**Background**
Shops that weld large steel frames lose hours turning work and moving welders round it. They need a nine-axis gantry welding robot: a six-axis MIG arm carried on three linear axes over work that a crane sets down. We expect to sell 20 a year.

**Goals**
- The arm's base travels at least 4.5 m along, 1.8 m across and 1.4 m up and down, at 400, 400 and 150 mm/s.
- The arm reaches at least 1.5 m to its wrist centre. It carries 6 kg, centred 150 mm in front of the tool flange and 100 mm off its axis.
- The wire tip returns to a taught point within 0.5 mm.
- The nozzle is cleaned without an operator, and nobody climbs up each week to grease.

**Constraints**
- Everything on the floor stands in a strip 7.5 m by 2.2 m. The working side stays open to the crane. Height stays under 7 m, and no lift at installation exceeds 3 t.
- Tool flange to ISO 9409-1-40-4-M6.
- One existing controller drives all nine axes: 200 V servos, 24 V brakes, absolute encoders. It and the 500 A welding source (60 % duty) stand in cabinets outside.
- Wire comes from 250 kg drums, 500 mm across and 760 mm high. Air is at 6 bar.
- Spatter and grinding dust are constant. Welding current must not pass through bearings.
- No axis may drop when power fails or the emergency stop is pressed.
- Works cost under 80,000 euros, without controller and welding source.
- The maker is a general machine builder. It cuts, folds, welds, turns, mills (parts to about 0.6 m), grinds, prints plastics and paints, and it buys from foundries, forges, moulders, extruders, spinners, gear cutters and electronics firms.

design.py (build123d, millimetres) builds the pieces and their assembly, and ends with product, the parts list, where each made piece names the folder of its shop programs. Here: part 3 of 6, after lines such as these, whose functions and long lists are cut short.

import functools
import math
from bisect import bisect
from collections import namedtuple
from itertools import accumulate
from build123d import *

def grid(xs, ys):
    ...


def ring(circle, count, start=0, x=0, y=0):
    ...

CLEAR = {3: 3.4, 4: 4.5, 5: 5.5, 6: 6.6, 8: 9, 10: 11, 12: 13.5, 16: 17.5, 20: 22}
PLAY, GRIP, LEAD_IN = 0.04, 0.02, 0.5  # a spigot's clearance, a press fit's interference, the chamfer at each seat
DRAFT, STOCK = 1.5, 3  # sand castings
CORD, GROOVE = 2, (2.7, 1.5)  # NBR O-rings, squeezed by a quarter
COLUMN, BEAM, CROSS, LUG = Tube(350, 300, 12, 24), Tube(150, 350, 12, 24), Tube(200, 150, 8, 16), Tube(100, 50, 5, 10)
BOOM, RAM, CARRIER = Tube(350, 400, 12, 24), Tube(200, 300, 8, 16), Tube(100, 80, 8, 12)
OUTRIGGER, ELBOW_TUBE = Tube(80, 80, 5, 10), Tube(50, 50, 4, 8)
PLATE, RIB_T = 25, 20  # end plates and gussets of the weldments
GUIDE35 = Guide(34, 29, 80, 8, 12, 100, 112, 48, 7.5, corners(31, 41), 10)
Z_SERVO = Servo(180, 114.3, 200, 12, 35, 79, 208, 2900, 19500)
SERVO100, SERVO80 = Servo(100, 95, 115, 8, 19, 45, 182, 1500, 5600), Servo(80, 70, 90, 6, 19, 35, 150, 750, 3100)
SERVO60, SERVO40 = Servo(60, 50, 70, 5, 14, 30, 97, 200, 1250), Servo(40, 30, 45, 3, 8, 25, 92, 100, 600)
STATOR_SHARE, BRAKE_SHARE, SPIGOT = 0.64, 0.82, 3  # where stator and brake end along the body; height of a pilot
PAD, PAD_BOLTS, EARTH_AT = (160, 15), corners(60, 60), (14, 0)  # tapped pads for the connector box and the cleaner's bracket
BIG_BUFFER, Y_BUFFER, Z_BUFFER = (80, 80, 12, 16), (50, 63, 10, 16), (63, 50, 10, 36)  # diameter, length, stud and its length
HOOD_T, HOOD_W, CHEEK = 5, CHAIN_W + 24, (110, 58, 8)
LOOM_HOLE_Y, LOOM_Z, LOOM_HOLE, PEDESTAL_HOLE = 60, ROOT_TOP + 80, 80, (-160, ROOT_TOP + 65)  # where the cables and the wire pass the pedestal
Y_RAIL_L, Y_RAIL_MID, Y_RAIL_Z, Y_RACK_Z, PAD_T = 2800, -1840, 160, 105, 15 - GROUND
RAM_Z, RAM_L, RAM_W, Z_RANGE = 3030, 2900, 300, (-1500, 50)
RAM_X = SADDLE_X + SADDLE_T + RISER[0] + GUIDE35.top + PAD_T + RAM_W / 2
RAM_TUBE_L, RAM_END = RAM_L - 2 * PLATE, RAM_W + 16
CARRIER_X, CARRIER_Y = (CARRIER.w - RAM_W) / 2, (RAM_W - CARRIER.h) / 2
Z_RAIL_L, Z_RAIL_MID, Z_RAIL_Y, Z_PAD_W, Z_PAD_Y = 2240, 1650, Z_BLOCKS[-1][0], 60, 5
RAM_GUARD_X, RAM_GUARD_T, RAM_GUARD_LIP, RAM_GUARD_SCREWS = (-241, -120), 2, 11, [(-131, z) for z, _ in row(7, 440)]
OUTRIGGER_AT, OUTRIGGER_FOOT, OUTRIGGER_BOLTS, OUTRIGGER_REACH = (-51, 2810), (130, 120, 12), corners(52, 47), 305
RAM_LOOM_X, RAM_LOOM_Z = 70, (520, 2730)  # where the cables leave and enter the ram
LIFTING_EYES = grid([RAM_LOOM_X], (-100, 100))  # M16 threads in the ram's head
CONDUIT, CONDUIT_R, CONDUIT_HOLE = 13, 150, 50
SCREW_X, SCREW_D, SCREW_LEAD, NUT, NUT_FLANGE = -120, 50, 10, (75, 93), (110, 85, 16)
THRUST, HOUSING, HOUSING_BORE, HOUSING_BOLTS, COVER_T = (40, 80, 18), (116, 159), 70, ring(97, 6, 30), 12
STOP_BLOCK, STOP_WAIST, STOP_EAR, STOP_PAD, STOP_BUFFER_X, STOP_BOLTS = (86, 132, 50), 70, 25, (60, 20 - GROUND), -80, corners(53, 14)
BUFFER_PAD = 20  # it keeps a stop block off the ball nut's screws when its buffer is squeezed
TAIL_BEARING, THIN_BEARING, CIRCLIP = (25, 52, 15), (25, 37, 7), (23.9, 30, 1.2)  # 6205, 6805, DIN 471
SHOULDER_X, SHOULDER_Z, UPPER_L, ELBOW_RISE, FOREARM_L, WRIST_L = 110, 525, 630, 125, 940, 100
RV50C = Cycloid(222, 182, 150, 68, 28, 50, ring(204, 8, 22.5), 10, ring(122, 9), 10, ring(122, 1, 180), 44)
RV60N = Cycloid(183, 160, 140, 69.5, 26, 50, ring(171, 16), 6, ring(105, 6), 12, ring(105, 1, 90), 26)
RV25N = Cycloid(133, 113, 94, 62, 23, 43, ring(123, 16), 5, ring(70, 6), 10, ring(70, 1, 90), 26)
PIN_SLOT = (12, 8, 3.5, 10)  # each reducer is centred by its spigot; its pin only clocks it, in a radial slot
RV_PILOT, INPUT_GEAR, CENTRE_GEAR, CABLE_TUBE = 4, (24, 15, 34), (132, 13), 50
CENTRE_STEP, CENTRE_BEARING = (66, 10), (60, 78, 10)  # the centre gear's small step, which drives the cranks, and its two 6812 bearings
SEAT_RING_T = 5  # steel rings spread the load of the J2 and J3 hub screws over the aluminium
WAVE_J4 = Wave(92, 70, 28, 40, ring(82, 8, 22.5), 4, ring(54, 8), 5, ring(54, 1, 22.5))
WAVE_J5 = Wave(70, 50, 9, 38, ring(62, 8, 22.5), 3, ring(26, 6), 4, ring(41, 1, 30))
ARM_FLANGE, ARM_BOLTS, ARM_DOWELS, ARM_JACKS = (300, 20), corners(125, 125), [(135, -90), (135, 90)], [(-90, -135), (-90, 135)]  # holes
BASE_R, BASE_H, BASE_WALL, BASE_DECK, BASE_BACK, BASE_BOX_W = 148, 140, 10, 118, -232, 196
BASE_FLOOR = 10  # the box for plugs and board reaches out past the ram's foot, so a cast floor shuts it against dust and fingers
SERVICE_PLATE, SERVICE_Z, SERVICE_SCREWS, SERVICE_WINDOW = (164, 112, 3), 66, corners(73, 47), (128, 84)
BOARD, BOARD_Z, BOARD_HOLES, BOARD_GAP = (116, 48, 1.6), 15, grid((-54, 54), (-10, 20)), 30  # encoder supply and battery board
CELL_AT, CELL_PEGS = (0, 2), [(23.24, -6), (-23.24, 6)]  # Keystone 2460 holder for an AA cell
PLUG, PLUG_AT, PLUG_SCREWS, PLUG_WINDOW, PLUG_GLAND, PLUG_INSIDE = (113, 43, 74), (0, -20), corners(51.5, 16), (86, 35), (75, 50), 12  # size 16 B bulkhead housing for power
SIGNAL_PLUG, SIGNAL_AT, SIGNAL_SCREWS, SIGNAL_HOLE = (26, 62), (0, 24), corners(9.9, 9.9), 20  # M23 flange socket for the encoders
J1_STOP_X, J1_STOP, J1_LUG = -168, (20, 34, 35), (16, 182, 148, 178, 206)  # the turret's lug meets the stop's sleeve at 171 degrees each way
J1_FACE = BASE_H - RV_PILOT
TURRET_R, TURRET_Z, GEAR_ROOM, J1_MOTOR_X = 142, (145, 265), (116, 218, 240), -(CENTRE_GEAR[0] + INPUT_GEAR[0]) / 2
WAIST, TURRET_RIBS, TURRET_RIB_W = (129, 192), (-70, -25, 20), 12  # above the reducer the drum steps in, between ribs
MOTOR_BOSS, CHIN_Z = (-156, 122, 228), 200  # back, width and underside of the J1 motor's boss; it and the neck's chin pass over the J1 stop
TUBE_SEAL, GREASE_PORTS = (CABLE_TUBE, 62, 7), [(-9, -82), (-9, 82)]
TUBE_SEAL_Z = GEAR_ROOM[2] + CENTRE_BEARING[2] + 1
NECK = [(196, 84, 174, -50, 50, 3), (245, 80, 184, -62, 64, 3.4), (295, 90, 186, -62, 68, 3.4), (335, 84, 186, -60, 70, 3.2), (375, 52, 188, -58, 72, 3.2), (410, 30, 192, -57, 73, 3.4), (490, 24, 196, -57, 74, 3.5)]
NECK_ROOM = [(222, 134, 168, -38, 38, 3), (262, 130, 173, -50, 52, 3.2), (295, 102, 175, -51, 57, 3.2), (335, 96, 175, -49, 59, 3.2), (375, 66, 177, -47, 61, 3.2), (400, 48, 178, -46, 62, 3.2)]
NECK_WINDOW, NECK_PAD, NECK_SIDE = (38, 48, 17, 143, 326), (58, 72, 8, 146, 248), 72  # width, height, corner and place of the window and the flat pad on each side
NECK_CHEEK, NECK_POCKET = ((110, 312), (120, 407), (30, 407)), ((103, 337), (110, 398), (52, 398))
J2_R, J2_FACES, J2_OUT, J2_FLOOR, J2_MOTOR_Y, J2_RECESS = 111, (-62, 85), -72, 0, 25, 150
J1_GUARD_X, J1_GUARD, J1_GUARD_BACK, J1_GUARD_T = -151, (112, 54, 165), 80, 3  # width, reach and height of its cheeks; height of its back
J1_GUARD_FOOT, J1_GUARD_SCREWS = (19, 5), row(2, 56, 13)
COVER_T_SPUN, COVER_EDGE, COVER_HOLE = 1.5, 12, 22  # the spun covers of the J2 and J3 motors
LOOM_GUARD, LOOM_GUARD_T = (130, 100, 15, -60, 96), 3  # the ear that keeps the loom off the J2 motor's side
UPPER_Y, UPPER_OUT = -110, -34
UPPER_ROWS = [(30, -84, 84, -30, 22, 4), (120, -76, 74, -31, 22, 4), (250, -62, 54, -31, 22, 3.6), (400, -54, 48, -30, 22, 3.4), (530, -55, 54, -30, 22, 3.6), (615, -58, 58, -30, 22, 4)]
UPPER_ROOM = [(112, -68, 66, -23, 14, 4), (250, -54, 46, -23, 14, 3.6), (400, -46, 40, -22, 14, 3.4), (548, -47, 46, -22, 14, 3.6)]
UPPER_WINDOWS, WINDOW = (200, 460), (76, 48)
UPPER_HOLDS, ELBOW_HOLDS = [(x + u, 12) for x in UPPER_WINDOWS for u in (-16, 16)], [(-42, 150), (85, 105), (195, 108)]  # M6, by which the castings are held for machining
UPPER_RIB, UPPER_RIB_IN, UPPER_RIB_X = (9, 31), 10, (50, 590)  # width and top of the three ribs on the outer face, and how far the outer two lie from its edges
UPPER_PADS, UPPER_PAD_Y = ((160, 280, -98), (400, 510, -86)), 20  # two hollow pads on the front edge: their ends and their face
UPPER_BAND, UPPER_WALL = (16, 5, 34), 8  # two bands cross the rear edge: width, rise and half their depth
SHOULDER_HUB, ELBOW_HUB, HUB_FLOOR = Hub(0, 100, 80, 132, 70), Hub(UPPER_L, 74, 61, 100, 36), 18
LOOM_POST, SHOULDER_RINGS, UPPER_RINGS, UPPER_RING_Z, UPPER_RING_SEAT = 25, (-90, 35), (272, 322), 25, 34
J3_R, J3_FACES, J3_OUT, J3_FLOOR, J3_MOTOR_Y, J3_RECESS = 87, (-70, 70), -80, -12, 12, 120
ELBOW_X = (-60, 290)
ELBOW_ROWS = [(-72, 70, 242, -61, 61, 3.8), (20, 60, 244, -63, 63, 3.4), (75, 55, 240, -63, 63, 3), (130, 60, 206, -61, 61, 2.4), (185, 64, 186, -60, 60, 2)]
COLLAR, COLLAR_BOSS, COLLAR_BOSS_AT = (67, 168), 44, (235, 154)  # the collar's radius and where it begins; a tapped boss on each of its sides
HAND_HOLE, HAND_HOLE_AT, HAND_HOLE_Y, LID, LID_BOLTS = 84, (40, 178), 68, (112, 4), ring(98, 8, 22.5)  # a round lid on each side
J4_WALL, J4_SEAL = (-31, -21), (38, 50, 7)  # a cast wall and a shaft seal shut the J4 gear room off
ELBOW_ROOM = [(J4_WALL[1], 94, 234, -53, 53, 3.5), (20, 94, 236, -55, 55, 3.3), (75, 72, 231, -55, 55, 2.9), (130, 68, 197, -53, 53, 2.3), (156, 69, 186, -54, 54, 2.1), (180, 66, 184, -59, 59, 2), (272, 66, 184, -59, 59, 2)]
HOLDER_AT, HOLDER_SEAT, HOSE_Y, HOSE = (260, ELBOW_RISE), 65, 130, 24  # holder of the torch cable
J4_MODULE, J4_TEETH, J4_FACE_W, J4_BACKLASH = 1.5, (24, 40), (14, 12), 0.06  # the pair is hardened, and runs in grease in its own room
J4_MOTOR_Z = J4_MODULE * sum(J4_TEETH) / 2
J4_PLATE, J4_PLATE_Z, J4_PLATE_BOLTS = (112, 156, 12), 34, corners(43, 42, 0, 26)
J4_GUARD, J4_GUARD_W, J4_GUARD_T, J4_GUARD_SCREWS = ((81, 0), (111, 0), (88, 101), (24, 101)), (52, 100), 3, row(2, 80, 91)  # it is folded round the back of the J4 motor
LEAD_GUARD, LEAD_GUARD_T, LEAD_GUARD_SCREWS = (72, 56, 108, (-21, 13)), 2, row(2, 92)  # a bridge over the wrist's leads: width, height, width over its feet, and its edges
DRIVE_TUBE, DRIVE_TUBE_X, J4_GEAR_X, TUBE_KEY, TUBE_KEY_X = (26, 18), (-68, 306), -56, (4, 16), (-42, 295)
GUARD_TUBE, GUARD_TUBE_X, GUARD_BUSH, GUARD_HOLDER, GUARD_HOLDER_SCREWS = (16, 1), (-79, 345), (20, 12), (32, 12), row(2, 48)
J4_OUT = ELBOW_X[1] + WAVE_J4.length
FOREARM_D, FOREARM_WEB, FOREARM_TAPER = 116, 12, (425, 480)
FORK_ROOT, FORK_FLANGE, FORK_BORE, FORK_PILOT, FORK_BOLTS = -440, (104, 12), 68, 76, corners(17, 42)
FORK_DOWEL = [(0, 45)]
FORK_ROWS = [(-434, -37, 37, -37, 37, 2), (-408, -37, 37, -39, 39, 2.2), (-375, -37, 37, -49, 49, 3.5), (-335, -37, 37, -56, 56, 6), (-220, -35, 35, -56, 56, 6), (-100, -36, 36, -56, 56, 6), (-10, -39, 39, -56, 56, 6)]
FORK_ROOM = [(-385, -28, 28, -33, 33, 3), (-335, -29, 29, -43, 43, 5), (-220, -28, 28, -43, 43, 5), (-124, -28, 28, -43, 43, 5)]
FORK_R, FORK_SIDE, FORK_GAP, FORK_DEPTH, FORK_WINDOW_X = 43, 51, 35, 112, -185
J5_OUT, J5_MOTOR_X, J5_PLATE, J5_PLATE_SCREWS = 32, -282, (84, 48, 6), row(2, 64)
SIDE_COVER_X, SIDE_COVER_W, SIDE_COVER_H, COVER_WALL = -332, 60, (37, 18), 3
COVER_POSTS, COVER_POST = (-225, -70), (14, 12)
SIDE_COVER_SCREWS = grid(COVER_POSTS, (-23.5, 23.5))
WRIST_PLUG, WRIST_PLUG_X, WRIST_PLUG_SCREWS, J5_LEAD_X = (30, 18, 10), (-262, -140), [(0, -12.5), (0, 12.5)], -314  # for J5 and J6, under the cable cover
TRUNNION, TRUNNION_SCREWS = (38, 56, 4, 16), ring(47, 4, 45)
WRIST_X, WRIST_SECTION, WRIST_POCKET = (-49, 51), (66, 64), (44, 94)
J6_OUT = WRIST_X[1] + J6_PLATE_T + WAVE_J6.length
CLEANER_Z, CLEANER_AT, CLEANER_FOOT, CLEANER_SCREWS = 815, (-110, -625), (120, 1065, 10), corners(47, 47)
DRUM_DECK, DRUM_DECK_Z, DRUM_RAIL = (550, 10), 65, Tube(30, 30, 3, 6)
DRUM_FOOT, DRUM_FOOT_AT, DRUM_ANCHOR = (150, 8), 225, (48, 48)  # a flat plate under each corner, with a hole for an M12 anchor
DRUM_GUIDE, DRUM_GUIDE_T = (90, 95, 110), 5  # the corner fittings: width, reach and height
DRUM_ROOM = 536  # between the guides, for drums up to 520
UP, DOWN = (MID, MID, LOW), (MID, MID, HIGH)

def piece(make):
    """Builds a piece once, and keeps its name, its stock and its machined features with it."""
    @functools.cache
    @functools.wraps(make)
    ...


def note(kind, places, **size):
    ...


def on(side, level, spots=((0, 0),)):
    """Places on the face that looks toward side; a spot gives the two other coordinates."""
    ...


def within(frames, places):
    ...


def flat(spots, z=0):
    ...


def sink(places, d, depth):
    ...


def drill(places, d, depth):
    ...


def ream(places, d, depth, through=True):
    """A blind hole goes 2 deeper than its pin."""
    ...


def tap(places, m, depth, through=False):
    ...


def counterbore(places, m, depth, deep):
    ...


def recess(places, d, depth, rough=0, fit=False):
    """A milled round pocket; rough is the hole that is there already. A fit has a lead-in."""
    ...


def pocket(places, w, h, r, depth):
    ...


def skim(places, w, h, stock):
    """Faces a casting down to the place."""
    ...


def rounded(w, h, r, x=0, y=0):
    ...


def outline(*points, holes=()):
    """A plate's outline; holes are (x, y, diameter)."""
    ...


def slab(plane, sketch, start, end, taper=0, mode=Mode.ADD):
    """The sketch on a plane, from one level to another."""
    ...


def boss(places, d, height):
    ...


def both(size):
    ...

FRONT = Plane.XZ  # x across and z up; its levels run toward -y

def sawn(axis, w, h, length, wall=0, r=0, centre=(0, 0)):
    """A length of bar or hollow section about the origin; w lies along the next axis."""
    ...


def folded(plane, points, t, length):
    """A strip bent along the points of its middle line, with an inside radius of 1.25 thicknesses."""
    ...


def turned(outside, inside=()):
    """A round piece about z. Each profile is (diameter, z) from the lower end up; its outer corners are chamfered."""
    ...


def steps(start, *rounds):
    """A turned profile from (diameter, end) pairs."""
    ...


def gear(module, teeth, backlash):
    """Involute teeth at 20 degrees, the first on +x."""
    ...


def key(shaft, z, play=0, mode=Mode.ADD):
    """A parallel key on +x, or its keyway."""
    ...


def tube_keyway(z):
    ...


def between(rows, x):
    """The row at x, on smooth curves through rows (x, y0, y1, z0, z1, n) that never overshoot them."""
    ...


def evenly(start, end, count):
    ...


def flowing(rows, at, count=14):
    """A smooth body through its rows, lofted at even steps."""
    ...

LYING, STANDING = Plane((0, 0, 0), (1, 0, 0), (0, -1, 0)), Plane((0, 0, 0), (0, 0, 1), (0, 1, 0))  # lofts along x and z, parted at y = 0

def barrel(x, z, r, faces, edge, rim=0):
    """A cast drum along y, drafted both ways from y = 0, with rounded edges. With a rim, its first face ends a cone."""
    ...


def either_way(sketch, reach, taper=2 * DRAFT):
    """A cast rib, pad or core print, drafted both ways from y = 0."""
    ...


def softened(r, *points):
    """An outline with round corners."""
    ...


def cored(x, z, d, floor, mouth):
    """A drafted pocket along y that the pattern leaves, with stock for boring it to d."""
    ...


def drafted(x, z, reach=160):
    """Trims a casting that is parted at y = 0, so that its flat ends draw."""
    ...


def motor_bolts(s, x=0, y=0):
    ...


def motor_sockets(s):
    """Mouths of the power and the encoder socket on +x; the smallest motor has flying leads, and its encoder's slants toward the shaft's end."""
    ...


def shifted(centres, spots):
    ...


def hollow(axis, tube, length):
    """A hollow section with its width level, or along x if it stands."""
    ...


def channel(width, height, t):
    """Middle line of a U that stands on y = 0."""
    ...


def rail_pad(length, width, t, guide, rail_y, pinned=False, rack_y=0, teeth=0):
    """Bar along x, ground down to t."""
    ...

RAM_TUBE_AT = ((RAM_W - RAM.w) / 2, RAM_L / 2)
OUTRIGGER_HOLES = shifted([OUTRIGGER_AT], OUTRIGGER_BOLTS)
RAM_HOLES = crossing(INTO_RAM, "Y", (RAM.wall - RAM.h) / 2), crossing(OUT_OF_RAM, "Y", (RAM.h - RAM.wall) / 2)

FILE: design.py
@piece
def make_ram_tube():
    x, z = RAM_TUBE_AT
    front = shifted([(-x, -z)], OUTRIGGER_HOLES[2:])
    with BuildPart() as tube:
        hollow("Z", RAM, RAM_TUBE_L)
        tap(on("-Y", -RAM.h / 2, front) + on("+Y", RAM.h / 2, [(u, -v) for u, v in front]), 8, RAM.wall + 1, through=True)
        drill(on("-Y", -RAM.h / 2, [(RAM_LOOM_X - x, RAM_LOOM_Z[1] - z)]) + on("+Y", RAM.h / 2, [(RAM_LOOM_X - x, RAM_LOOM_Z[0] - z)]), LOOM_HOLE, RAM.wall + 1)
        high, low = shifted([(-x, -z)], RAM_HOLES)
        drill(on("-Y", -RAM.h / 2, [high]) + on("+Y", RAM.h / 2, [low]), CONDUIT_HOLE, RAM.wall + 1)
    return tube.part


@piece
def make_rail_carrier():
    with BuildPart() as tube:
        hollow("Z", CARRIER, RAM_TUBE_L)
        tap(on("-Y", -CARRIER.h / 2, shifted([(-CARRIER_X, 0)], RAM_GUARD_SCREWS)), 5, CARRIER.wall + 1, through=True)
        tap(on("-Y", -CARRIER.h / 2, shifted([(-CARRIER_X, -RAM_L / 2)], OUTRIGGER_HOLES[:2])), 8, CARRIER.wall + 1, through=True)
    return tube.part


@piece
def make_z_rail_pad():
    with BuildPart() as pad:
        rail_pad(Z_RAIL_L, Z_PAD_W, PAD_T, GUIDE35, Z_PAD_Y, True)
    return pad.part


RAM_HEAD_X = SCREW_X - Z_SERVO.frame / 2 - 8
CARRIER_VENTS = grid([CARRIER_X], (-CARRIER_Y, CARRIER_Y))  # for welding the rail carriers shut


@piece
def make_ram_head():
    with BuildPart() as plate:
        with BuildSketch():
            add(rounded(RAM_END, RAM_END, 20))
            add(rounded(-RAM_HEAD_X, Z_SERVO.frame + 16, 12, RAM_HEAD_X / 2))
            with Locations((RAM_LOOM_X, 0)):
                Circle(CONDUIT_HOLE / 2, mode=Mode.SUBTRACT)
            with Locations((SCREW_X, 0)):
                Circle(HOUSING_BORE / 2, mode=Mode.SUBTRACT)
        extrude(amount=PLATE)
        recess(flat([(SCREW_X, 0)], PLATE), Z_SERVO.pilot, SPIGOT, HOUSING_BORE, fit=True)
        counterbore(flat(shifted([(SCREW_X, 0)], HOUSING_BOLTS), PLATE - SPIGOT), 8, PLATE - SPIGOT, 9)
        tap(flat(motor_bolts(Z_SERVO, SCREW_X), PLATE), 12, PLATE, through=True)
        drill(flat(CARRIER_VENTS, PLATE), 8, PLATE)
        tap(flat(LIFTING_EYES, PLATE), 16, PLATE, through=True)
        recess(on("-Z", 0, [(SCREW_X, 0)]), HOUSING[0], SPIGOT, HOUSING_BORE, fit=True)
    return plate.part


@piece
def make_ram_foot():
    with BuildPart() as plate:
        extrude(rounded(RAM_END, RAM_END, 20), PLATE)
        tap(on("-Z", 0, ARM_BOLTS), 16, PLATE, through=True)
        ream(on("-Z", 0, [(-x, y) for x, y in ARM_DOWELS]), 10, 15, through=False)
    return plate.part


@piece
def make_ram_guard():
    y = -(RAM_W + RAM_GUARD_T) / 2
    with BuildPart() as guard:
        folded(Plane.XY, [(RAM_GUARD_X[1], y), (RAM_GUARD_X[0], y), (RAM_GUARD_X[0], y - RAM_GUARD_LIP)], RAM_GUARD_T, RAM_TUBE_L - 10)
        drill(on("-Y", y - RAM_GUARD_T / 2, RAM_GUARD_SCREWS), 6.5, RAM_GUARD_T)
    return guard.part


@piece
def make_screw_housing():
    d, length = HOUSING
    with BuildPart() as housing:
        turned(steps(0, (d + 2, length - SPIGOT - 2), (d - 4 * PLAY, length)), steps(0, (THRUST[1], 2 * THRUST[2]), (HOUSING_BORE, length)))
        tap(flat(HOUSING_BOLTS, length) + on("-Z", 0, HOUSING_BOLTS), 8, 18)
    return housing.part


@piece
def make_bearing_cover():
    with BuildPart() as cover:
        turned(steps(0, (HOUSING[0], COVER_T)), steps(0, (SCREW_D + 6, COVER_T)))
        drill(on("-Z", 0, HOUSING_BOLTS), CLEAR[8], COVER_T)
    return cover.part


STOP_BACK = RAM_W / 2 - RAM.w - STOP_PAD[1] - SCREW_X


@piece
def make_stop_pad():
    with BuildPart() as pad:
        sawn("X", *STOP_PAD, STOP_BLOCK[1])
        tap(flat(STOP_BOLTS, STOP_PAD[1] / 2), 12, STOP_PAD[1], through=True)
    return pad.part


@piece
def make_stop_block():
    """It carries a Z buffer. The screw's floating bearing slides in the lower one; the ram is let down onto the upper one when its motor is changed.
    The origin is on the screw's axis."""
    (w, ears, t), nose, ear = STOP_BLOCK, STOP_BUFFER_X - 27, STOP_BACK - STOP_EAR
    side = [(STOP_BACK, ears / 2), (ear, ears / 2), (ear, STOP_WAIST / 2), (ear - 12, STOP_WAIST / 2), (ear - 22, w / 2), (-20, w / 2), (nose, 27)]
    with BuildPart() as stop:
        with BuildSketch() as shape:
            Polygon(*side, *[(x, -y) for x, y in side[::-1]], align=None)
            fillet([v for v in shape.vertices() if abs(v.Y) == STOP_WAIST / 2], 8.5)
        extrude(amount=t / 2, both=True)
        recess(on("+Z", t / 2), TAIL_BEARING[1] + PLAY / 2, t, fit=True)
        tap(flat([(STOP_BUFFER_X, 0)], t / 2), Z_BUFFER[2], 20)
        drill(on("+X", STOP_BACK, STOP_BOLTS), CLEAR[12], STOP_EAR)
    return stop.part


@piece
def make_buffer_pad():
    with BuildPart() as pad:
        sawn("Z", Z_BUFFER[0], Z_BUFFER[0], BUFFER_PAD)
        drill(on("+Z", BUFFER_PAD / 2), CLEAR[Z_BUFFER[2]], BUFFER_PAD)
    return pad.part


@piece
def make_outrigger_foot():
    w, h, t = OUTRIGGER_FOOT
    with BuildPart() as foot:
        extrude(rounded(w, h, 8), t)
        drill(flat(OUTRIGGER_BOLTS, t), CLEAR[8], t)
    return foot.part


Z_OUTRIGGER_X = (-RAM_X - HOOD_W / 2 - 5, OUTRIGGER_AT[0] - OUTRIGGER.w / 2)


@piece
def make_outrigger_stub():
    with BuildPart() as stub:
        hollow("Y", OUTRIGGER, OUTRIGGER_REACH - OUTRIGGER_FOOT[2])
    return stub.part


@piece
def make_z_outrigger():
    with BuildPart() as arm:
        hollow("X", OUTRIGGER, Z_OUTRIGGER_X[1] - Z_OUTRIGGER_X[0])
    return arm.part


# ---------------------------------------------------------------- cleaner bracket and drum stand

BRACKET_Y = (CLEANER_AT[1] - ELBOW_TUBE.w / 2, -COLUMN.h - PAD[1] - CLEANER_FOOT[2])
BRACKET_X = (CLEANER_AT[0] - ELBOW_TUBE.w / 2, -ELBOW_TUBE.w / 2)
DRUM_RAIL_END = DRUM_FOOT_AT - DRUM_FOOT[0] / 2 + 25
BRACKET_Z = (CLEANER_Z + ELBOW_TUBE.h / 2, CLEANER_FOOT[1])


@piece
def make_bracket_flange():
    with BuildPart() as flange:
        extrude(rounded(PAD[0], PAD[0], 8), CLEANER_FOOT[2])
        drill(flat(PAD_BOLTS, CLEANER_FOOT[2]), CLEAR[10], CLEANER_FOOT[2])
    return flange.part


@piece
def make_bracket_arm():
    with BuildPart() as tube:
        hollow("Y", ELBOW_TUBE, BRACKET_Y[1] - BRACKET_Y[0])
    return tube.part


@piece
def make_bracket_elbow():
    with BuildPart() as tube:
        hollow("X", ELBOW_TUBE, BRACKET_X[1] - BRACKET_X[0])
    return tube.part


@piece
def make_bracket_post():
    with BuildPart() as tube:
        hollow("Z", ELBOW_TUBE, BRACKET_Z[1] - BRACKET_Z[0])
    return tube.part


@piece
def make_bracket_table():
    side, _, t = CLEANER_FOOT
    with BuildPart() as table:
        extrude(rounded(side, side, 8), t)
        tap(flat(CLEANER_SCREWS, t), 8, t, through=True)
        drill(on("+Z", t), 10, t)
    return table.part

@piece
def make_drum_deck():
    """Its corners are cut off square, for the fittings."""
    side, t = DRUM_DECK
    with BuildPart() as deck:
        with BuildSketch():
            Rectangle(side, side)
            Rectangle(DRUM_ROOM, DRUM_ROOM, rotation=45, mode=Mode.INTERSECT)
            Circle(150, mode=Mode.SUBTRACT)
        extrude(amount=t)
    return deck.part


@piece
def make_drum_rail():
    """It ties two feet together."""
    with BuildPart() as rail:
        hollow("X", DRUM_RAIL, 2 * DRUM_RAIL_END)
    return rail.part


@piece
def make_drum_foot():
    side, t = DRUM_FOOT
    with BuildPart() as foot:
        with BuildSketch():
            RectangleRounded(side, side, 20)
            with Locations(DRUM_ANCHOR):
                Circle(7, mode=Mode.SUBTRACT)
        extrude(amount=t)
    return foot.part


@piece
def make_drum_guide():
    """A corner fitting: its back carries the deck and guides the drum, and its cheeks slope down to the foot, toward +y."""
    (w, reach, h), t = DRUM_GUIDE, DRUM_GUIDE_T
    with BuildPart() as guide:
        folded(Plane.XY.offset(h / 2), channel(w, reach, t), t, h)
        slab(Plane.YZ, outline((50, h), (reach, h), (reach, 35)), *both(w), mode=Mode.SUBTRACT)
        drill(on("+X", w / 2, [(45, 45)]) + on("-X", -w / 2, [(45, 45)]), 30, t)
    return guide.part


# ---------------------------------------------------------------- arm

def axis_of(side, level, spot=(0, 0), turn=0):
    return on(side, level, [spot])[0] * Rot(0, 0, turn)


J1_UNIT, J1_MOTOR = axis_of("-Z", J1_FACE), axis_of("-Z", TURRET_Z[1], (J1_MOTOR_X, 0), -90)
J2_UNIT, J2_MOTOR = axis_of("-Y", J2_OUT, (SHOULDER_X, SHOULDER_Z)), axis_of("-Y", J2_MOTOR_Y, (SHOULDER_X, SHOULDER_Z), -90)
J3_UNIT, J3_MOTOR = axis_of("-Y", J3_OUT), axis_of("-Y", J3_MOTOR_Y, turn=180)
J4_UNIT, J4_MOTOR = axis_of("+X", J4_OUT, (0, ELBOW_RISE)), axis_of("+X", ELBOW_X[0] - J4_PLATE[2], (0, ELBOW_RISE + J4_MOTOR_Z))
J5_UNIT, J5_MOTOR = axis_of("-Y", J5_OUT), axis_of("+Y", FORK_SIDE, (J5_MOTOR_X, 0), 180)
J6_UNIT, J6_MOTOR = axis_of("+X", J6_OUT), axis_of("+X", WRIST_X[1], turn=180)
SERVICE = axis_of("+X", BASE_BACK, (0, SERVICE_Z))
J2_COVER, J3_COVER = (156, 128, ring(178, 4, 45)), (126, 103, ring(146, 4, 45))  # diameter, depth, screws
SHOULDER_HOLDERS = [Pos(SHOULDER_X, 0, SHOULDER_Z) * Rot(0, angle, 0) * Pos(0, 0, J2_R) * Rot(0, 0, turn) for angle, turn in zip(SHOULDER_RINGS, (0, 90))]
UPPER_HOLDERS, ELBOW_HOLDER = on("+Y", UPPER_RING_SEAT, grid(UPPER_RINGS, [UPPER_RING_Z])), axis_of("-X", -J3_R)
J1_GUARD_AT = Pos(J1_GUARD_X, 0, TURRET_Z[1]) * Rot(0, 0, -90)
LIDS, COLLAR_BOSSES = (on("-Y", -y, [spot]) + on("+Y", y, [spot]) for y, spot in ((HAND_HOLE_Y, HAND_HOLE_AT), (J3_FACES[1], COLLAR_BOSS_AT)))


@functools.cache
def base_casting():
    """Skin and core of the arm's base; it is parted under its flange."""
    side, t = ARM_FLANGE
    with BuildPart() as skin:
        with BuildPart(mode=Mode.PRIVATE) as box:
            slab(Plane.XY, rounded(6 - BASE_BACK, BASE_BOX_W, 12, (BASE_BACK - 6) / 2), -STOCK, BASE_H - 5, DRAFT)
            fillet(box.edges().group_by(Axis.Z)[-1], 6)
        add(box.part)
        with BuildSketch(FRONT) as drum:
            Polygon((0, -STOCK), (BASE_R, -STOCK), (BASE_R - 4, BASE_H + STOCK), (0, BASE_H + STOCK), align=None)
            fillet(drum.vertices().group_by(Axis.Y)[-1].sort_by(Axis.X)[-1], 12)
        revolve(axis=Axis.Z)
        fillet(skin.edges(Select.NEW), 4)
        slab(Plane.XY, rounded(side, side, 20), -STOCK, t + 2, DRAFT)
        fillet(skin.edges(Select.NEW), 3)
        with Locations((J1_STOP_X, 0, BASE_H - 12)):
            Cone(20, 19, 12 + STOCK, align=UP)
    r = BASE_R - BASE_WALL
    with BuildPart() as core:
        slab(Plane.XY, rounded(-BASE_BACK - BASE_WALL, BASE_BOX_W - 2 * BASE_WALL, 8, (BASE_BACK + BASE_WALL) / 2), BASE_FLOOR, BASE_DECK - 2, DRAFT)
        fillet(core.edges().group_by(Axis.Z)[0], 4)
        revolve(FRONT * outline((0, -45), (r - 4, -45), (r, BASE_FLOOR), (r - 4, BASE_DECK - 12), (r - 13, BASE_DECK - STOCK), (26, BASE_DECK - STOCK), (23, BASE_H + 35), (0, BASE_H + 35)), Axis.Z)
    return skin.part, core.part


@piece
def make_arm_base():
    skin, core = base_casting()
    side, t = ARM_FLANGE
    with BuildPart() as base:
        add(skin)
        add(core, mode=Mode.SUBTRACT)
        skim(on("-Z", 0, [((BASE_BACK + side / 2) / 2, 0)]), side / 2 - BASE_BACK + 16, side + 4, STOCK + 1)
        recess(on("-Z", BASE_DECK - STOCK - 1), RV50C.hub, STOCK + 1, 46)
        drill(on("-Z", 0, ARM_DOWELS), CLEAR[6], t + 2)
        ream(on("-Z", 0, ARM_DOWELS), 10 + PLAY, 14, through=False)
        with Locations(*on("-Z", 16, ARM_DOWELS)):
            Cone(CLEAR[6] / 2, 4.9, 0.6, align=DOWN, mode=Mode.SUBTRACT)
        drill(on("-Z", 0, ARM_BOLTS), CLEAR[16], t + 2)
        tap(on("-Z", 0, ARM_JACKS), 8, t + 2, through=True)
        skim(on("+Z", BASE_H), 2 * BASE_R, 2 * BASE_R, STOCK + 1)
        recess(on("+Z", BASE_H), RV50C.hub, RV_PILOT, 46, fit=True)
        drill(within(J1_UNIT * Rot(180, 0, 0), flat([(x, -y) for x, y in RV50C.hub_bolts])), CLEAR[10], J1_FACE - BASE_DECK)
        pocket(from_inside(J1_UNIT, RV50C.pin), *PIN_SLOT)
        recess(flat(ARM_BOLTS, t + 3), 30, 3, CLEAR[16])
        recess(flat([(J1_STOP_X, 0)], BASE_H + STOCK), 44, STOCK)
        tap(flat([(J1_STOP_X, 0)], BASE_H), J1_STOP[0], BASE_H - BASE_DECK + 3, through=True)
        skim(on("-X", BASE_BACK, [(0, BASE_H / 2)]), BASE_BOX_W, BASE_H + 4, 7)
        pocket(on("-X", BASE_BACK, [(0, SERVICE_Z)]), *SERVICE_WINDOW, 11, BASE_WALL + 4)
        tap(on("-X", BASE_BACK, shifted([(0, SERVICE_Z)], SERVICE_SCREWS)), 5, BASE_WALL + 4, through=True)
    return base.part


@piece
def make_service_plate():
    w, h, t = SERVICE_PLATE
    with BuildPart() as plate:
        with BuildSketch():
            RectangleRounded(w, h, 8)
            for spots, m in ((SERVICE_SCREWS, 5), (shifted([(0, BOARD_Z)], BOARD_HOLES), 3), (shifted([PLUG_AT], PLUG_SCREWS), 4), (shifted([SIGNAL_AT], SIGNAL_SCREWS), 3)):
                with Locations(*spots):
                    Circle(CLEAR[m] / 2, mode=Mode.SUBTRACT)
            with Locations(PLUG_AT):
                RectangleRounded(*PLUG_WINDOW, 3, mode=Mode.SUBTRACT)
            with Locations(SIGNAL_AT):
                Circle(SIGNAL_HOLE / 2, mode=Mode.SUBTRACT)
        extrude(amount=-t)
    return plate.part


@piece
def make_battery_board():
    with BuildPart() as board:
        with BuildSketch():
            Rectangle(*BOARD[:2])
            with Locations(*BOARD_HOLES):
                Circle(1.6, mode=Mode.SUBTRACT)
            with Locations(*shifted([CELL_AT], CELL_PEGS)):
                Circle(1.32, mode=Mode.SUBTRACT)
        extrude(amount=BOARD[2])
    return board.part


def from_inside(unit, spots, level=0):
    """Places in a reducer's frame that look the other way, toward its input."""
    return within(unit, on("-Z", level, spots))


J1_SEAT = J1_FACE + RV50C.back


@functools.cache
def turret_casting():
    (low, high), (room_r, room_low, room_high), (waist, step), (back, across, under) = TURRET_Z, GEAR_ROOM, WAIST, MOTOR_BOSS
    faces = (J2_FACES[0] - STOCK, J2_FACES[1] + STOCK)
    with BuildPart() as ribs:
        for x in TURRET_RIBS:
            either_way(rounded(TURRET_RIB_W + 6, 140, 0, x, step + 30), TURRET_R, DRAFT)
        revolve(FRONT * outline((waist - 9, step - 9), (TURRET_R - 1, step - 9), (TURRET_R - 1, high - 25), (waist - 9, high + 2)), Axis.Z, mode=Mode.INTERSECT)
    with BuildPart() as neck:
        add(flowing(NECK, STANDING, 14))
        drafted(both(600), (CHIN_Z, 700))
        either_way(rounded(*NECK_PAD), NECK_SIDE)
        slab(FRONT, softened(8, *NECK_CHEEK), 0, NECK_SIDE - 2, DRAFT)
        slab(FRONT, softened(5, *NECK_POCKET), NECK_SIDE - 10, NECK_SIDE, -10, Mode.SUBTRACT)
    with BuildPart() as skin:
        with BuildSketch(FRONT) as drum:
            Polygon((0, low - 9), (TURRET_R - 4, low - 9), (TURRET_R, low + 20), (TURRET_R, step), (waist, step + 12), (waist, high + 9), (0, high + 9), align=None)
            fillet([v for v in drum.vertices() if v.X > 0 and v.Y > step - 1], 8)
        revolve(axis=Axis.Z)
        either_way(rounded(100, high + 14 - under, 12, back + 50, (high + 14 + under) / 2), across / 2, DRAFT)
        drafted(both(400), (low - 5.8, high + 7))
        add([ribs.part, neck.part])
        barrel(SHOULDER_X, SHOULDER_Z, J2_R, faces, 6)
        fillet(skin.edges(Select.NEW), 5)
        width, reach, sole, tip, root = J1_LUG
        either_way(outline((TURRET_R - 14, sole), (reach, sole), (reach, tip), (reach - 16, root), (TURRET_R - 14, root)), width / 2)
        cored(SHOULDER_X, SHOULDER_Z, RV60N.flange + 6, J2_OUT + RV60N.back - STOCK, faces[0])
        cored(SHOULDER_X, SHOULDER_Z, RV60N.body, J2_FLOOR - STOCK, J2_OUT + RV60N.back - STOCK)
        cored(SHOULDER_X, SHOULDER_Z, J2_RECESS, J2_MOTOR_Y + STOCK, faces[1])
    skirt, pilot, tube = RV50C.flange / 2 + 1, RV50C.body / 2 - STOCK, CABLE_TUBE / 2 + 2
    with BuildPart() as core:
        revolve(FRONT * outline((0, low - 60), (skirt, low - 60), (skirt, J1_SEAT - STOCK), (pilot, J1_SEAT - STOCK), (pilot, room_low), (room_r - 6, room_low), (room_r, room_low + 6), (room_r, room_high - 8),
                                (room_r - 6, room_high - 2), (tube, room_high - 2), (tube, high + 45), (0, high + 45)), Axis.Z)
        drafted(both(400), (low - 55, high + 42))
    with BuildPart() as neck_core:
        add(flowing(NECK_ROOM, STANDING, 10))
        drafted((0, 300), (NECK_ROOM[0][0] + 1, NECK_ROOM[-1][0] - 1))
        either_way(rounded(*NECK_WINDOW), NECK_SIDE + 35, DRAFT)
    return skin.part, core.part, neck_core.part


PILOT_DEPTH = SPIGOT - 0.5 + GROOVE[1]  # a motor's pilot presses an O-ring into the corner of its seat


def grease_ports(motor, s):
    """Inlet and outlet, on both sides of a motor."""
    return from_inside(motor, grid([0], both(s.frame + 20)))


def reducer_seat(unit, motor, r, s, faces, face_r, recess_d, cover, floor, thread):
    """The two sides of a shoulder or elbow drum: the reducer's seat toward -y, the motor's toward +y."""
    x, out, z = unit.position
    near, far = on("-Y", faces[0], [(x, z)]), on("+Y", faces[1], [(x, z)])
    skim(near + far, 2 * face_r, 2 * face_r, STOCK + 1)
    recess(near, r.flange + 6, out + r.back - faces[0], r.body - 10)
    recess(within(unit, on("+Z", -r.back)), r.body, floor - out - r.back, fit=True)
    tap(within(unit, flat(r.bolts, -r.back)), r.screw, thread)
    recess(far, recess_d, faces[1] - motor.position.Y)
    recess(from_inside(motor, [(0, 0)]), s.pilot, PILOT_DEPTH, fit=True)
    recess(from_inside(motor, [(0, 0)], PILOT_DEPTH), INPUT_GEAR[2] + 6, motor.position.Y - PILOT_DEPTH - floor)
    tap(grease_ports(motor, s), 8, motor.position.Y - floor, through=True)
    tap(from_inside(motor, motor_bolts(s)), s.screw, 17)
    tap(within(far, flat(cover[2])), 4, 10)


@piece
def make_turret():
    skin, *cores = turret_casting()
    low, high = TURRET_Z
    with BuildPart() as turret:
        add(skin)
        add(cores, mode=Mode.SUBTRACT)
        skim(on("-Z", low), 2 * TURRET_R, 2 * TURRET_R, 8)
        recess(on("-Z", low), RV50C.flange + 8, J1_SEAT - low, RV50C.body - 2 * STOCK)
        recess(on("-Z", J1_SEAT), RV50C.body, GEAR_ROOM[1] - J1_SEAT, RV50C.body - 2 * STOCK, fit=True)
        tap(within(J1_UNIT, flat(RV50C.bolts, -RV50C.back)), 10, 21)
        recess(on("-Z", GEAR_ROOM[2] - 2), CENTRE_BEARING[1] - GRIP, CENTRE_BEARING[2] + 2, CABLE_TUBE + 4, fit=True)
        recess(on("-Z", TUBE_SEAL_Z - 1), CENTRE_BEARING[1] - 6, 1, CABLE_TUBE + 4)
        recess(on("-Z", TUBE_SEAL_Z), TUBE_SEAL[1], TUBE_SEAL[2], CABLE_TUBE + 4, fit=True)
        pocket(flat([(J1_MOTOR_X - 20, 0)], high + 8), SERVO100.frame + 58, 166, 11, 8)
        tap(flat(GREASE_PORTS, high + 6), 8, high + 9 - GEAR_ROOM[2], through=True)
        recess(from_inside(J1_MOTOR, [(0, 0)]), SERVO100.pilot, PILOT_DEPTH, fit=True)
        recess(from_inside(J1_MOTOR, [(0, 0)], PILOT_DEPTH), INPUT_GEAR[2] + 6, high - PILOT_DEPTH - GEAR_ROOM[2] + 4)
        tap(from_inside(J1_MOTOR, motor_bolts(SERVO100)), 8, 16)
        tap(within(J1_GUARD_AT, flat(J1_GUARD_SCREWS)), 5, 13)
        tap(SHOULDER_HOLDERS, 6, 9)
        reducer_seat(J2_UNIT, J2_MOTOR, RV60N, SERVO100, J2_FACES, J2_R, J2_RECESS, J2_COVER, J2_FLOOR, 19)
    return turret.part


@piece
def make_j1_guard():
    """It shields the J1 motor from knocks and spatter. Its back stands on y = 0, and its cheeks rise toward the axis."""
    (w, reach, h), t = J1_GUARD, J1_GUARD_T
    with BuildPart() as guard:
        folded(Plane.XY.offset(h / 2), channel(w, reach, t), t, h)
        slab(Plane.YZ, outline((0, J1_GUARD_BACK), (4 * t, J1_GUARD_BACK), (reach - 10, h), (0, h)), *both(w), mode=Mode.SUBTRACT)
    return guard.part


@piece
def make_j1_guard_foot():
    half, (depth, t), wall = J1_GUARD[0] / 2 - J1_GUARD_T, J1_GUARD_FOOT, J1_GUARD_T
    side = [(half - 5, wall), (half, wall + 5), (half, wall + depth)]
    with BuildPart() as foot:
        extrude(outline(*side, *[(-x, y) for x, y in side[::-1]], holes=[(*spot, CLEAR[5]) for spot in J1_GUARD_SCREWS]), t)
    return foot.part


def motor_cover(d, depth, screws, s, motor_face):
    """A spun can with a flange; z = 0 is its closed end. motor_face is how far the motor's flange lies beyond the can's."""
    t, r, rim = COVER_T_SPUN, d / 2, math.hypot(*screws[0]) + 7
    inside = [(0, t), (r - t, t), (r - t, depth), (rim, depth)]
    note("spin", [Location()], t=t, inside=inside, radii=(COVER_EDGE - t, 3 * t))
    with BuildSketch(FRONT) as wall:
        with BuildLine():
            FilletPolyline(*inside, radius=(COVER_EDGE - t, 3 * t))
            FilletPolyline((0, 0), (r, 0), (r, depth - t), (rim, depth - t), radius=(COVER_EDGE, 2 * t))
            Line((0, 0), inside[0])
            Line((rim, depth - t), inside[-1])
        make_face()
    revolve(wall.sketch, Axis.Z)
    drill(on("-Z", depth - t, screws), CLEAR[4], t)
    drill(on("+X", r, [(0, round(depth + motor_face + z)) for *_, z in motor_sockets(s)]), COVER_HOLE, 2 * t)


@piece
def make_j2_cover():
    with BuildPart() as cover:
        motor_cover(*J2_COVER, SERVO100, J2_FACES[1] + LOOM_GUARD_T - J2_MOTOR_Y)
    return cover.part


@piece
def make_j3_cover():
    with BuildPart() as cover:
        motor_cover(*J3_COVER, SERVO80, J3_FACES[1] - J3_MOTOR_Y)
    return cover.part


@piece
def make_loom_guard():
    """A ring under the J2 cover, with an ear behind the shoulder."""
    d, _, screws = J2_COVER
    with BuildPart() as guard:
        with BuildSketch() as shape:
            Circle(J2_R - 9)
            add(rounded(*LOOM_GUARD))
            Circle(J2_RECESS / 2, mode=Mode.SUBTRACT)
            with Locations(*screws):
                Circle(CLEAR[4] / 2, mode=Mode.SUBTRACT)
        extrude(amount=LOOM_GUARD_T)
    return guard.part


HUBS = ((SHOULDER_HUB, RV60N, J2_OUT - UPPER_Y), (ELBOW_HUB, RV25N, J3_OUT - UPPER_Y))


def upper_pad(start, end, face, inset=0):
    return softened(12 - inset, (start - 20 + inset, -30), (start + 14 + inset, face + inset), (end - 14 - inset, face + inset), (end + 20 - inset, -30))


@functools.cache
def upper_arm_casting():
    (w, top), (band, rise, half), rows = UPPER_RIB, UPPER_BAND, [between(UPPER_ROWS, x) for x in evenly(*UPPER_RIB_X, 7)]
    with BuildPart() as bands:
        for x in UPPER_RINGS:
            with BuildPart():
                add(flowing([(x + u, 2, between(UPPER_ROWS, x + u)[2] + rise, -half, half, 4) for u in (-band, band)], LYING, 2))
                drafted((x - band / 2 - 1, x + band / 2 + 1), both(200))
        with Locations(*within(UPPER_HOLDERS, [Pos(0, 0, STOCK)])):
            Cone(12, 10, 10, align=DOWN)
    with BuildPart() as skin:
        add(flowing(UPPER_ROWS, LYING))
        for middles in zip(*[(low + UPPER_RIB_IN, (low + high) / 2, high - UPPER_RIB_IN) for _, low, high, *_ in rows]):
            add(flowing([(x, z - w / 2, z + w / 2, -3, top, 6) for (x, *_), z in zip(rows, middles)], LYING, 7))
        for pad in UPPER_PADS:
            either_way(upper_pad(*pad), UPPER_PAD_Y)
        add(bands.part)
        for hub, _, face in HUBS:
            barrel(hub.x, 0, hub.r, (UPPER_OUT - STOCK, face + RV_PILOT + STOCK), 6, hub.rim)
            cored(hub.x, 0, hub.bore, -STOCK, UPPER_OUT - STOCK)
    with BuildPart() as core:
        add(flowing(UPPER_ROOM, LYING, 10))
        for pad in UPPER_PADS:
            either_way(upper_pad(*pad, UPPER_WALL), UPPER_PAD_Y - UPPER_WALL)
        for x in UPPER_WINDOWS:
            slab(FRONT, rounded(*WINDOW, 20, x), -10, -65, 3)
    return skin.part, core.part


@piece
def make_upper_arm():
    skin, core = upper_arm_casting()
    with BuildPart() as arm:
        add(skin)
        add(core, mode=Mode.SUBTRACT)
        for hub, r, face in HUBS:
            unit = axis_of("-Y", face, (hub.x, 0))
            outer, inner = on("-Y", UPPER_OUT, [(hub.x, 0)]), on("+Y", face + RV_PILOT, [(hub.x, 0)])
            skim(outer + inner, 2 * hub.r, 2 * hub.r, STOCK + 1)
            recess(inner, r.hub, RV_PILOT, fit=True)
            drill(from_inside(unit, r.hub_bolts), CLEAR[r.hub_screw], face)
            pocket([at * Rot(0, 0, 90) for at in from_inside(unit, r.pin)], *PIN_SLOT)
            recess(outer, hub.bore, -UPPER_OUT)
            recess(on("-Y", 0, [(hub.x, 0)]), hub.well, face - HUB_FLOOR)
            tap([unit * Pos(0, 0, HUB_FLOOR)], 8, HUB_FLOOR, through=True)
        tap(on("-Y", -UPPER_ROWS[0][4] - 1, UPPER_HOLDS), 6, UPPER_WALL + 3, through=True)
        recess(within(UPPER_HOLDERS, [Pos(0, 0, STOCK)]), 24, STOCK)
        tap(UPPER_HOLDERS, 6, 16, through=True)
    return arm.part


def seat_ring(hub, r):
    with BuildSketch() as shape:
        Circle(hub.bore / 2 - 1)
        Circle(2 * math.hypot(*r.hub_bolts[0]) - hub.bore / 2 + 1, mode=Mode.SUBTRACT)
        with Locations(*r.hub_bolts):
            Circle(CLEAR[r.hub_screw] / 2, mode=Mode.SUBTRACT)
    return shape.sketch


@piece
def make_shoulder_ring():
    with BuildPart() as seat:
        extrude(seat_ring(SHOULDER_HUB, RV60N), SEAT_RING_T)
    return seat.part


@piece
def make_elbow_ring():
    with BuildPart() as seat:
        extrude(seat_ring(ELBOW_HUB, RV25N), SEAT_RING_T)
    return seat.part


@functools.cache
def elbow_casting():
    (back, front), (r, start), faces = ELBOW_X, COLLAR, (J3_FACES[0] - STOCK, J3_FACES[1] + STOCK)
    with BuildPart() as skin:
        add(flowing(ELBOW_ROWS, LYING, 12))
        revolve(FRONT * Pos(0, ELBOW_RISE) * outline((start - 12, 0), (front + 12, 0), (front + 12, r), (start, r), (start - 12, r - 12)), Axis((0, 0, ELBOW_RISE), (1, 0, 0)))
        drafted((back - 5, front + 5), (0, 300))
        barrel(0, 0, J3_R, faces, 5)
        fillet(skin.edges(Select.NEW), 4)
        barrel(*HAND_HOLE_AT, LID[0] / 2 + 4, both(2 * (HAND_HOLE_Y + STOCK)), 2)
        barrel(*COLLAR_BOSS_AT, COLLAR_BOSS / 2, faces, 3)
        cored(0, 0, RV25N.flange + 6, J3_OUT + RV25N.back - STOCK, faces[0])
        cored(0, 0, RV25N.body, J3_FLOOR - STOCK, J3_OUT + RV25N.back - STOCK)
        cored(0, 0, J3_RECESS, J3_MOTOR_Y + STOCK, faces[1])
    with BuildPart() as core:
        add(flowing(ELBOW_ROOM, LYING, 14))
        barrel(*HAND_HOLE_AT, HAND_HOLE / 2 + 2, both(2 * HAND_HOLE_Y + 70), 3)
        with BuildSketch(Plane.YZ.offset(back - 50)), Locations((0, ELBOW_RISE + 33)):
            SlotCenterToCenter(66, 68, rotation=90)
        extrude(amount=50 + J4_WALL[0] - back)
        boss(on("+X", back, [(0, ELBOW_RISE)]), J4_SEAL[1] - 2 * STOCK, J4_WALL[1] + 5 - back)
        boss(on("+X", front - 30, [(0, ELBOW_RISE)]), WAVE_J4.hub - 8, 80)
        drafted((back - 45, front + 45), (0, 300))
    return skin.part, core.part


@piece
def make_elbow_housing():
    skin, core = elbow_casting()
    back, front = ELBOW_X
    with BuildPart() as elbow:
        add(skin)
        add(core, mode=Mode.SUBTRACT)
        reducer_seat(J3_UNIT, J3_MOTOR, RV25N, SERVO80, J3_FACES, J3_R, J3_RECESS, J3_COVER, J3_FLOOR, 13)
        skim(on("+X", front, [(0, ELBOW_RISE)]), 144, 144, 6)
        recess(on("+X", front, [(0, ELBOW_RISE)]), WAVE_J4.hub, 22, WAVE_J4.hub - 8, fit=True)
        tap(within(J4_UNIT, flat(WAVE_J4.bolts, -WAVE_J4.length)), 4, 15)
        skim(on("-X", back, [(0, 158)]), 130, 184, 6)
        recess(on("-X", J4_WALL[0], [(0, ELBOW_RISE)]), J4_SEAL[1], J4_SEAL[2], J4_SEAL[1] - 2 * STOCK, fit=True)
        tap(on("-X", back, shifted([(0, ELBOW_RISE)], J4_PLATE_BOLTS)), 6, 13)
        tap(on("-Y", J3_FACES[0], ELBOW_HOLDS) + on("+Y", J3_FACES[1], ELBOW_HOLDS), 6, 40, through=True)
        skim(LIDS, LID[0] + 10, LID[0] + 10, STOCK + 1)
        tap(within(LIDS, flat(LID_BOLTS)), 5, 10)
        recess(within(COLLAR_BOSSES, [Pos(0, 0, STOCK)]), COLLAR_BOSS + 2, STOCK)
        tap(COLLAR_BOSSES, 8, 22, through=True)
        recess(on("+Y", J3_FACES[1], [HOLDER_AT]), 16, J3_FACES[1] - HOLDER_SEAT)
        tap(on("+Y", HOLDER_SEAT, [HOLDER_AT]), 6, 9, through=True)
        tap([ELBOW_HOLDER], 6, 9)
    return elbow.part


@piece
def make_elbow_lid():
    with BuildPart() as lid:
        with BuildSketch():
            Circle(LID[0] / 2)
            with Locations(*LID_BOLTS):
                Circle(CLEAR[5] / 2, mode=Mode.SUBTRACT)
        extrude(amount=LID[1])
    return lid.part


@piece
def make_j4_plate():
    """It holds the J4 motor and the drive tube's rear bearing; z = 0 lies on the elbow, and the origin on the forearm's axis."""
    t = J4_PLATE[2]
    with BuildPart() as plate:
        extrude(rounded(*J4_PLATE[:2], 28, 0, J4_PLATE_Z), -t)
        recess(on("+Z", 0), THIN_BEARING[1] + PLAY / 2, THIN_BEARING[2], fit=True)
        recess(on("+Z", -THIN_BEARING[2]), THIN_BEARING[1] - 5, t - THIN_BEARING[2])
        recess(on("-Z", -t, [(0, J4_MOTOR_Z)]), SERVO60.pilot, t, fit=True)
        counterbore(on("-Z", -t, J4_PLATE_BOLTS), 6, t, 6.5)
        tap(on("-Z", -t, motor_bolts(SERVO60, 0, J4_MOTOR_Z)), 5, t, through=True)
        tap(on("-Z", -t, J4_GUARD_SCREWS + LEAD_GUARD_SCREWS + GUARD_HOLDER_SCREWS), 4, t, through=True)
    return plate.part


PINION_HUB, GEAR_HUB, GEAR_SCREW_Z = (26, 11), (J4_SEAL[0], 22), J4_FACE_W[1] + 7


@piece
def make_j4_pinion():
    """z = 0 is the end of its hub."""
    (hub, length), width, bore = PINION_HUB, J4_FACE_W[0], SERVO60.shaft + PLAY / 2
    with BuildPart() as pinion:
        turned(steps(0, (hub, length), (J4_MODULE * (J4_TEETH[0] + 2), length + width)), steps(0, (bore, length + width)))
        slab(Plane.XY, rounded(60, 60, 0) - gear(J4_MODULE, J4_TEETH[0], J4_BACKLASH), length, length + width, mode=Mode.SUBTRACT)
        key(SERVO60.shaft, (0, length + width), PLAY, Mode.SUBTRACT)
        tap(on("+Y", hub / 2, [(0, length / 2)]), 4, hub / 2 - 4, through=True)
    return pinion.part


@piece
def make_j4_gear():
    """Its collar reaches to the bearing, so that the drive tube is shut in between that and the wave generator. The seal runs on its hub, which is hardened and plunge-ground."""
    (hub, length), width, collar = GEAR_HUB, J4_FACE_W[1], ELBOW_X[0] - J4_GEAR_X + 0.2
    with BuildPart() as wheel:
        turned(steps(collar, (28.5, 0), (J4_MODULE * (J4_TEETH[1] + 2), width), (hub, width + length)), steps(collar, (THIN_BEARING[0] + PLAY, width + length)))
        slab(Plane.XY, rounded(80, 80, 0) - gear(J4_MODULE, J4_TEETH[1], J4_BACKLASH), 0, width, mode=Mode.SUBTRACT)
        tube_keyway((collar, width + length))
        tap(on("+Y", hub / 2, [(0, GEAR_SCREW_Z)]), 5, hub / 2 - 9, through=True)
    return wheel.part


DRIVE_TUBE_SHOULDERS = (J4_GEAR_X + J4_FACE_W[1] + GEAR_HUB[1], ELBOW_X[1] - 6)


@piece
def make_drive_tube():
    """The J4 reducer's input shaft, keyed at both ends."""
    (d, bore), (back, front), seat = DRIVE_TUBE, DRIVE_TUBE_X, THIN_BEARING[0]
    with BuildPart() as tube:
        turned(steps(back, (seat + GRIP / 2, DRIVE_TUBE_SHOULDERS[0]), (d, DRIVE_TUBE_SHOULDERS[1]), (seat - PLAY / 2, front)), steps(back, (bore, front)))
        pocket(on("+X", seat / 2, grid([0], TUBE_KEY_X)), *TUBE_KEY, TUBE_KEY[0] / 2 - 0.05, TUBE_KEY[0] / 2)
    return tube.part


@piece
def make_guard_tube():
    """The wrist's leads run through it; both ends are deburred and rounded."""
    (d, wall), length = GUARD_TUBE, GUARD_TUBE_X[1] - GUARD_TUBE_X[0]
    with BuildPart() as tube:
        note("saw", [Location()], axis="Z", d=d, wall=wall, length=length, centre=(0, 0))
        Cylinder(d / 2, length)
        Cylinder(d / 2 - wall, length, mode=Mode.SUBTRACT)
    return tube.part


@piece
def make_guard_holder():
    """It holds the guard tube's rear end, and leads the cables in by a bell mouth. z = 0 lies on the J4 plate."""
    (d, length), (tube, wall) = GUARD_HOLDER, GUARD_TUBE
    socket = ELBOW_X[0] - J4_PLATE[2] - GUARD_TUBE_X[0]
    with BuildPart() as holder:
        boss(on("-Z", SPIGOT), d - 0.3, SPIGOT + length)
        slab(Plane.XY, rounded(2 * GUARD_HOLDER_SCREWS[1][0] + 12, 12, 5), -5, 0)
        sink(on("+Z", SPIGOT), tube + 0.2, SPIGOT + socket)
        sink(on("+Z", 0), tube - 2 * wall, length)
        fillet(holder.edges().group_by(Axis.Z)[0].sort_by(SortBy.RADIUS)[0], length - socket - 0.5)
        sink(flat(GUARD_HOLDER_SCREWS), CLEAR[4], 5)
    return holder.part


@piece
def make_j4_guard():
    """A strap round the J4 motor; its foot lies on the J4 plate, at z = 0, and has an ear on each side."""
    (w, ears), t, (sole, _) = J4_GUARD_W, J4_GUARD_T, J4_GUARD[0]
    side = [(w / 2, sole + 20), (ears / 2 - 5, sole + 20), (ears / 2, sole + 15), (ears / 2, sole)]
    with BuildPart() as guard:
        folded(Plane.YZ, [(y, z + t / 2) for y, z in J4_GUARD], t, w)
        extrude(outline(*side, *[(-x, y) for x, y in side[::-1]], holes=[(*spot, CLEAR[4]) for spot in J4_GUARD_SCREWS]), t, (0, 0, 1))
    return guard.part


@piece
def make_lead_guard():
    (w, h, feet, edges), t = LEAD_GUARD, LEAD_GUARD_T
    side = [(feet / 2, t / 2), (w / 2 - t / 2, t / 2), (w / 2 - t / 2, h - t / 2)]
    with BuildPart() as guard:
        folded(FRONT.offset(-sum(edges) / 2), [*side, *[(-x, z) for x, z in side[::-1]]], t, edges[1] - edges[0])
        drill(flat(LEAD_GUARD_SCREWS, t), CLEAR[4], t)
    return guard.part

@piece
def make_forearm_tube():
    """z runs along the forearm, from the elbow's axis."""
    back, front = ELBOW_X[1] + 3, FOREARM_L + FORK_ROOT
    with BuildPart() as tube:
        turned([(FOREARM_D, back), (FOREARM_D, FOREARM_TAPER[0]), (FORK_FLANGE[0], FOREARM_TAPER[1]), (FORK_FLANGE[0], front), (FORK_PILOT - PLAY, front), (FORK_PILOT - PLAY, front + SPIGOT)],
               steps(back, (WAVE_J4.case + 4, J4_OUT - SPIGOT), (WAVE_J4.hub, J4_OUT), (36, J4_OUT + FOREARM_WEB), (FORK_BORE, front + SPIGOT)))
        drill(on("-Z", J4_OUT, WAVE_J4.hub_bolts), CLEAR[5], FOREARM_WEB)
        ream(on("-Z", J4_OUT, WAVE_J4.pin), 3, 4, through=False)
        tap(flat(FORK_BOLTS, front), 5, 15)
        ream(flat(FORK_DOWEL, front), 5, 10, through=False)
    return tube.part


@functools.cache
def fork_casting():
    d, t = FORK_FLANGE
    with BuildPart() as skin:
        boss(on("+X", FORK_ROOT - 8), d, t + 16)
        drafted((FORK_ROOT - 4.5, FORK_ROOT + t + 3.5), both(200))
        add(flowing(FORK_ROWS, LYING, 22))
        barrel(0, 0, FORK_R, both(2 * FORK_SIDE + 12), 3)
    with BuildPart() as core:
        add(flowing(FORK_ROOM, LYING, 10))
        boss(on("+X", FORK_ROOT - 50), 50, 115)
        drafted((FORK_ROOT - 45, 0), both(200))
        slab(FRONT, rounded(56, 28, 12, FORK_WINDOW_X), 25, 85, 3)
    with BuildPart() as gap_core:
        for side in (-FORK_GAP, FORK_GAP):
            slab(FRONT, rounded(FORK_DEPTH + 75, 150, 10, (75 - FORK_DEPTH) / 2), 0, side, DRAFT)
    return skin.part, core.part, gap_core.part


@piece
def make_wrist_fork():
    skin, *cores = fork_casting()
    d, t = FORK_FLANGE
    cheek = FORK_SIDE - FORK_GAP
    with BuildPart() as fork:
        add(skin)
        add(cores, mode=Mode.SUBTRACT)
        skim(on("+Y", FORK_SIDE, [(-165, 0)]) + on("-Y", -FORK_SIDE, [(-165, 0)]), 430, 2 * FORK_R + 4, 7)
        recess(on("+Y", FORK_SIDE), WAVE_J5.case, FORK_SIDE - J5_OUT - WAVE_J5.nose, fit=True)
        recess(on("+Y", J5_OUT + WAVE_J5.nose), WAVE_J5.hub + 2, J5_OUT + WAVE_J5.nose - FORK_GAP)
        tap(from_inside(J5_UNIT, WAVE_J5.bolts, -WAVE_J5.nose), 3, J5_OUT + WAVE_J5.nose - FORK_GAP, through=True)
        pocket([J5_MOTOR], SERVO40.frame + 4, SERVO40.frame + 4, 6.5, 18)
        tap(within(J5_MOTOR, flat(J5_PLATE_SCREWS)), 4, 12, through=True)
        tap(on("+Y", FORK_SIDE, SIDE_COVER_SCREWS) + on("-Y", -FORK_SIDE, SIDE_COVER_SCREWS), 4, cheek, through=True)
        tap(on("-Y", -FORK_SIDE, shifted(grid(WRIST_PLUG_X, [0]), WRIST_PLUG_SCREWS)), 3, 9, through=True)
        pocket(on("-Y", -FORK_SIDE, [(J5_LEAD_X, 0)]), WRIST_PLUG[1] + 2, WRIST_PLUG[1] + 4, 5.5, 9)
        recess(on("-Y", -FORK_SIDE), TRUNNION[0], cheek, fit=True)
        tap(on("-Y", -FORK_SIDE, TRUNNION_SCREWS), 4, 10)
        skim(on("-X", FORK_ROOT), d + 4, d + 4, 5)
        recess(on("-X", FORK_ROOT), FORK_PILOT, SPIGOT + 0.5, 50, fit=True)
        drill(on("-X", FORK_ROOT, FORK_BOLTS), CLEAR[5], t + 4)
        ream(on("-X", FORK_ROOT, FORK_DOWEL), 5 + PLAY / 2, t + 2)
        pocket(on("+Z", d / 2 + 1, [(FORK_ROOT + t + 7, 0)]) + on("-Z", -d / 2 - 1, [(FORK_ROOT + t + 7, 0)]), 14, 86, 5.5, 15.5)
    return fork.part


@piece
def make_j5_plate():
    w, h, t = J5_PLATE
    with BuildPart() as plate:
        with BuildSketch():
            RectangleRounded(w, h, 4)
            with Locations(*J5_PLATE_SCREWS):
                SlotOverall(7.5, CLEAR[4], mode=Mode.SUBTRACT)
        extrude(amount=t)
        recess(on("-Z", 0), SERVO40.pilot, t, fit=True)
        tap(on("-Z", 0, motor_bolts(SERVO40)), 3, t, through=True)
    return plate.part


def side_cover(height):
    """Its open side lies on the fork, at z = 0. The pockets leave a post for each screw."""
    wall, (length, post), under = COVER_WALL, COVER_POST, on("-Z", 0)
    with BuildSketch() as shape:
        add(rounded(-SIDE_COVER_X, SIDE_COVER_W, 14, SIDE_COVER_X / 2))
        Circle(FORK_R - 2)
        fillet([v for v in shape.vertices() if -FORK_R < v.X < 0], 30)
    note("profile", under, depth=height)
    note("roundover", on("+Z", height), r=4)
    fillet(extrude(shape.sketch, height).edges().group_by(Axis.Z)[-1], 4)
    ends = [SIDE_COVER_X + wall, *(x + u for x in COVER_POSTS for u in both(length)), 0]
    for start, end in zip(ends[::2], ends[1::2]):
        pocket(on("-Z", 0, [((start + end) / 2, 0)]), end - start, SIDE_COVER_W - 2 * wall, 10.5, height - wall)
    pocket(on("-Z", 0, grid(COVER_POSTS, [0])), length + 30, SIDE_COVER_W - 2 * post, 10.5, height - wall)
    recess(under, 2 * (FORK_R - 2 - wall), height - wall)
    counterbore(flat(SIDE_COVER_SCREWS, height), 4, height, height - 5)


@piece
def make_belt_cover():
    with BuildPart() as cover:
        side_cover(SIDE_COVER_H[0])
    return cover.part


@piece
def make_cable_cover():
    with BuildPart() as cover:
        side_cover(SIDE_COVER_H[1])
    return cover.part
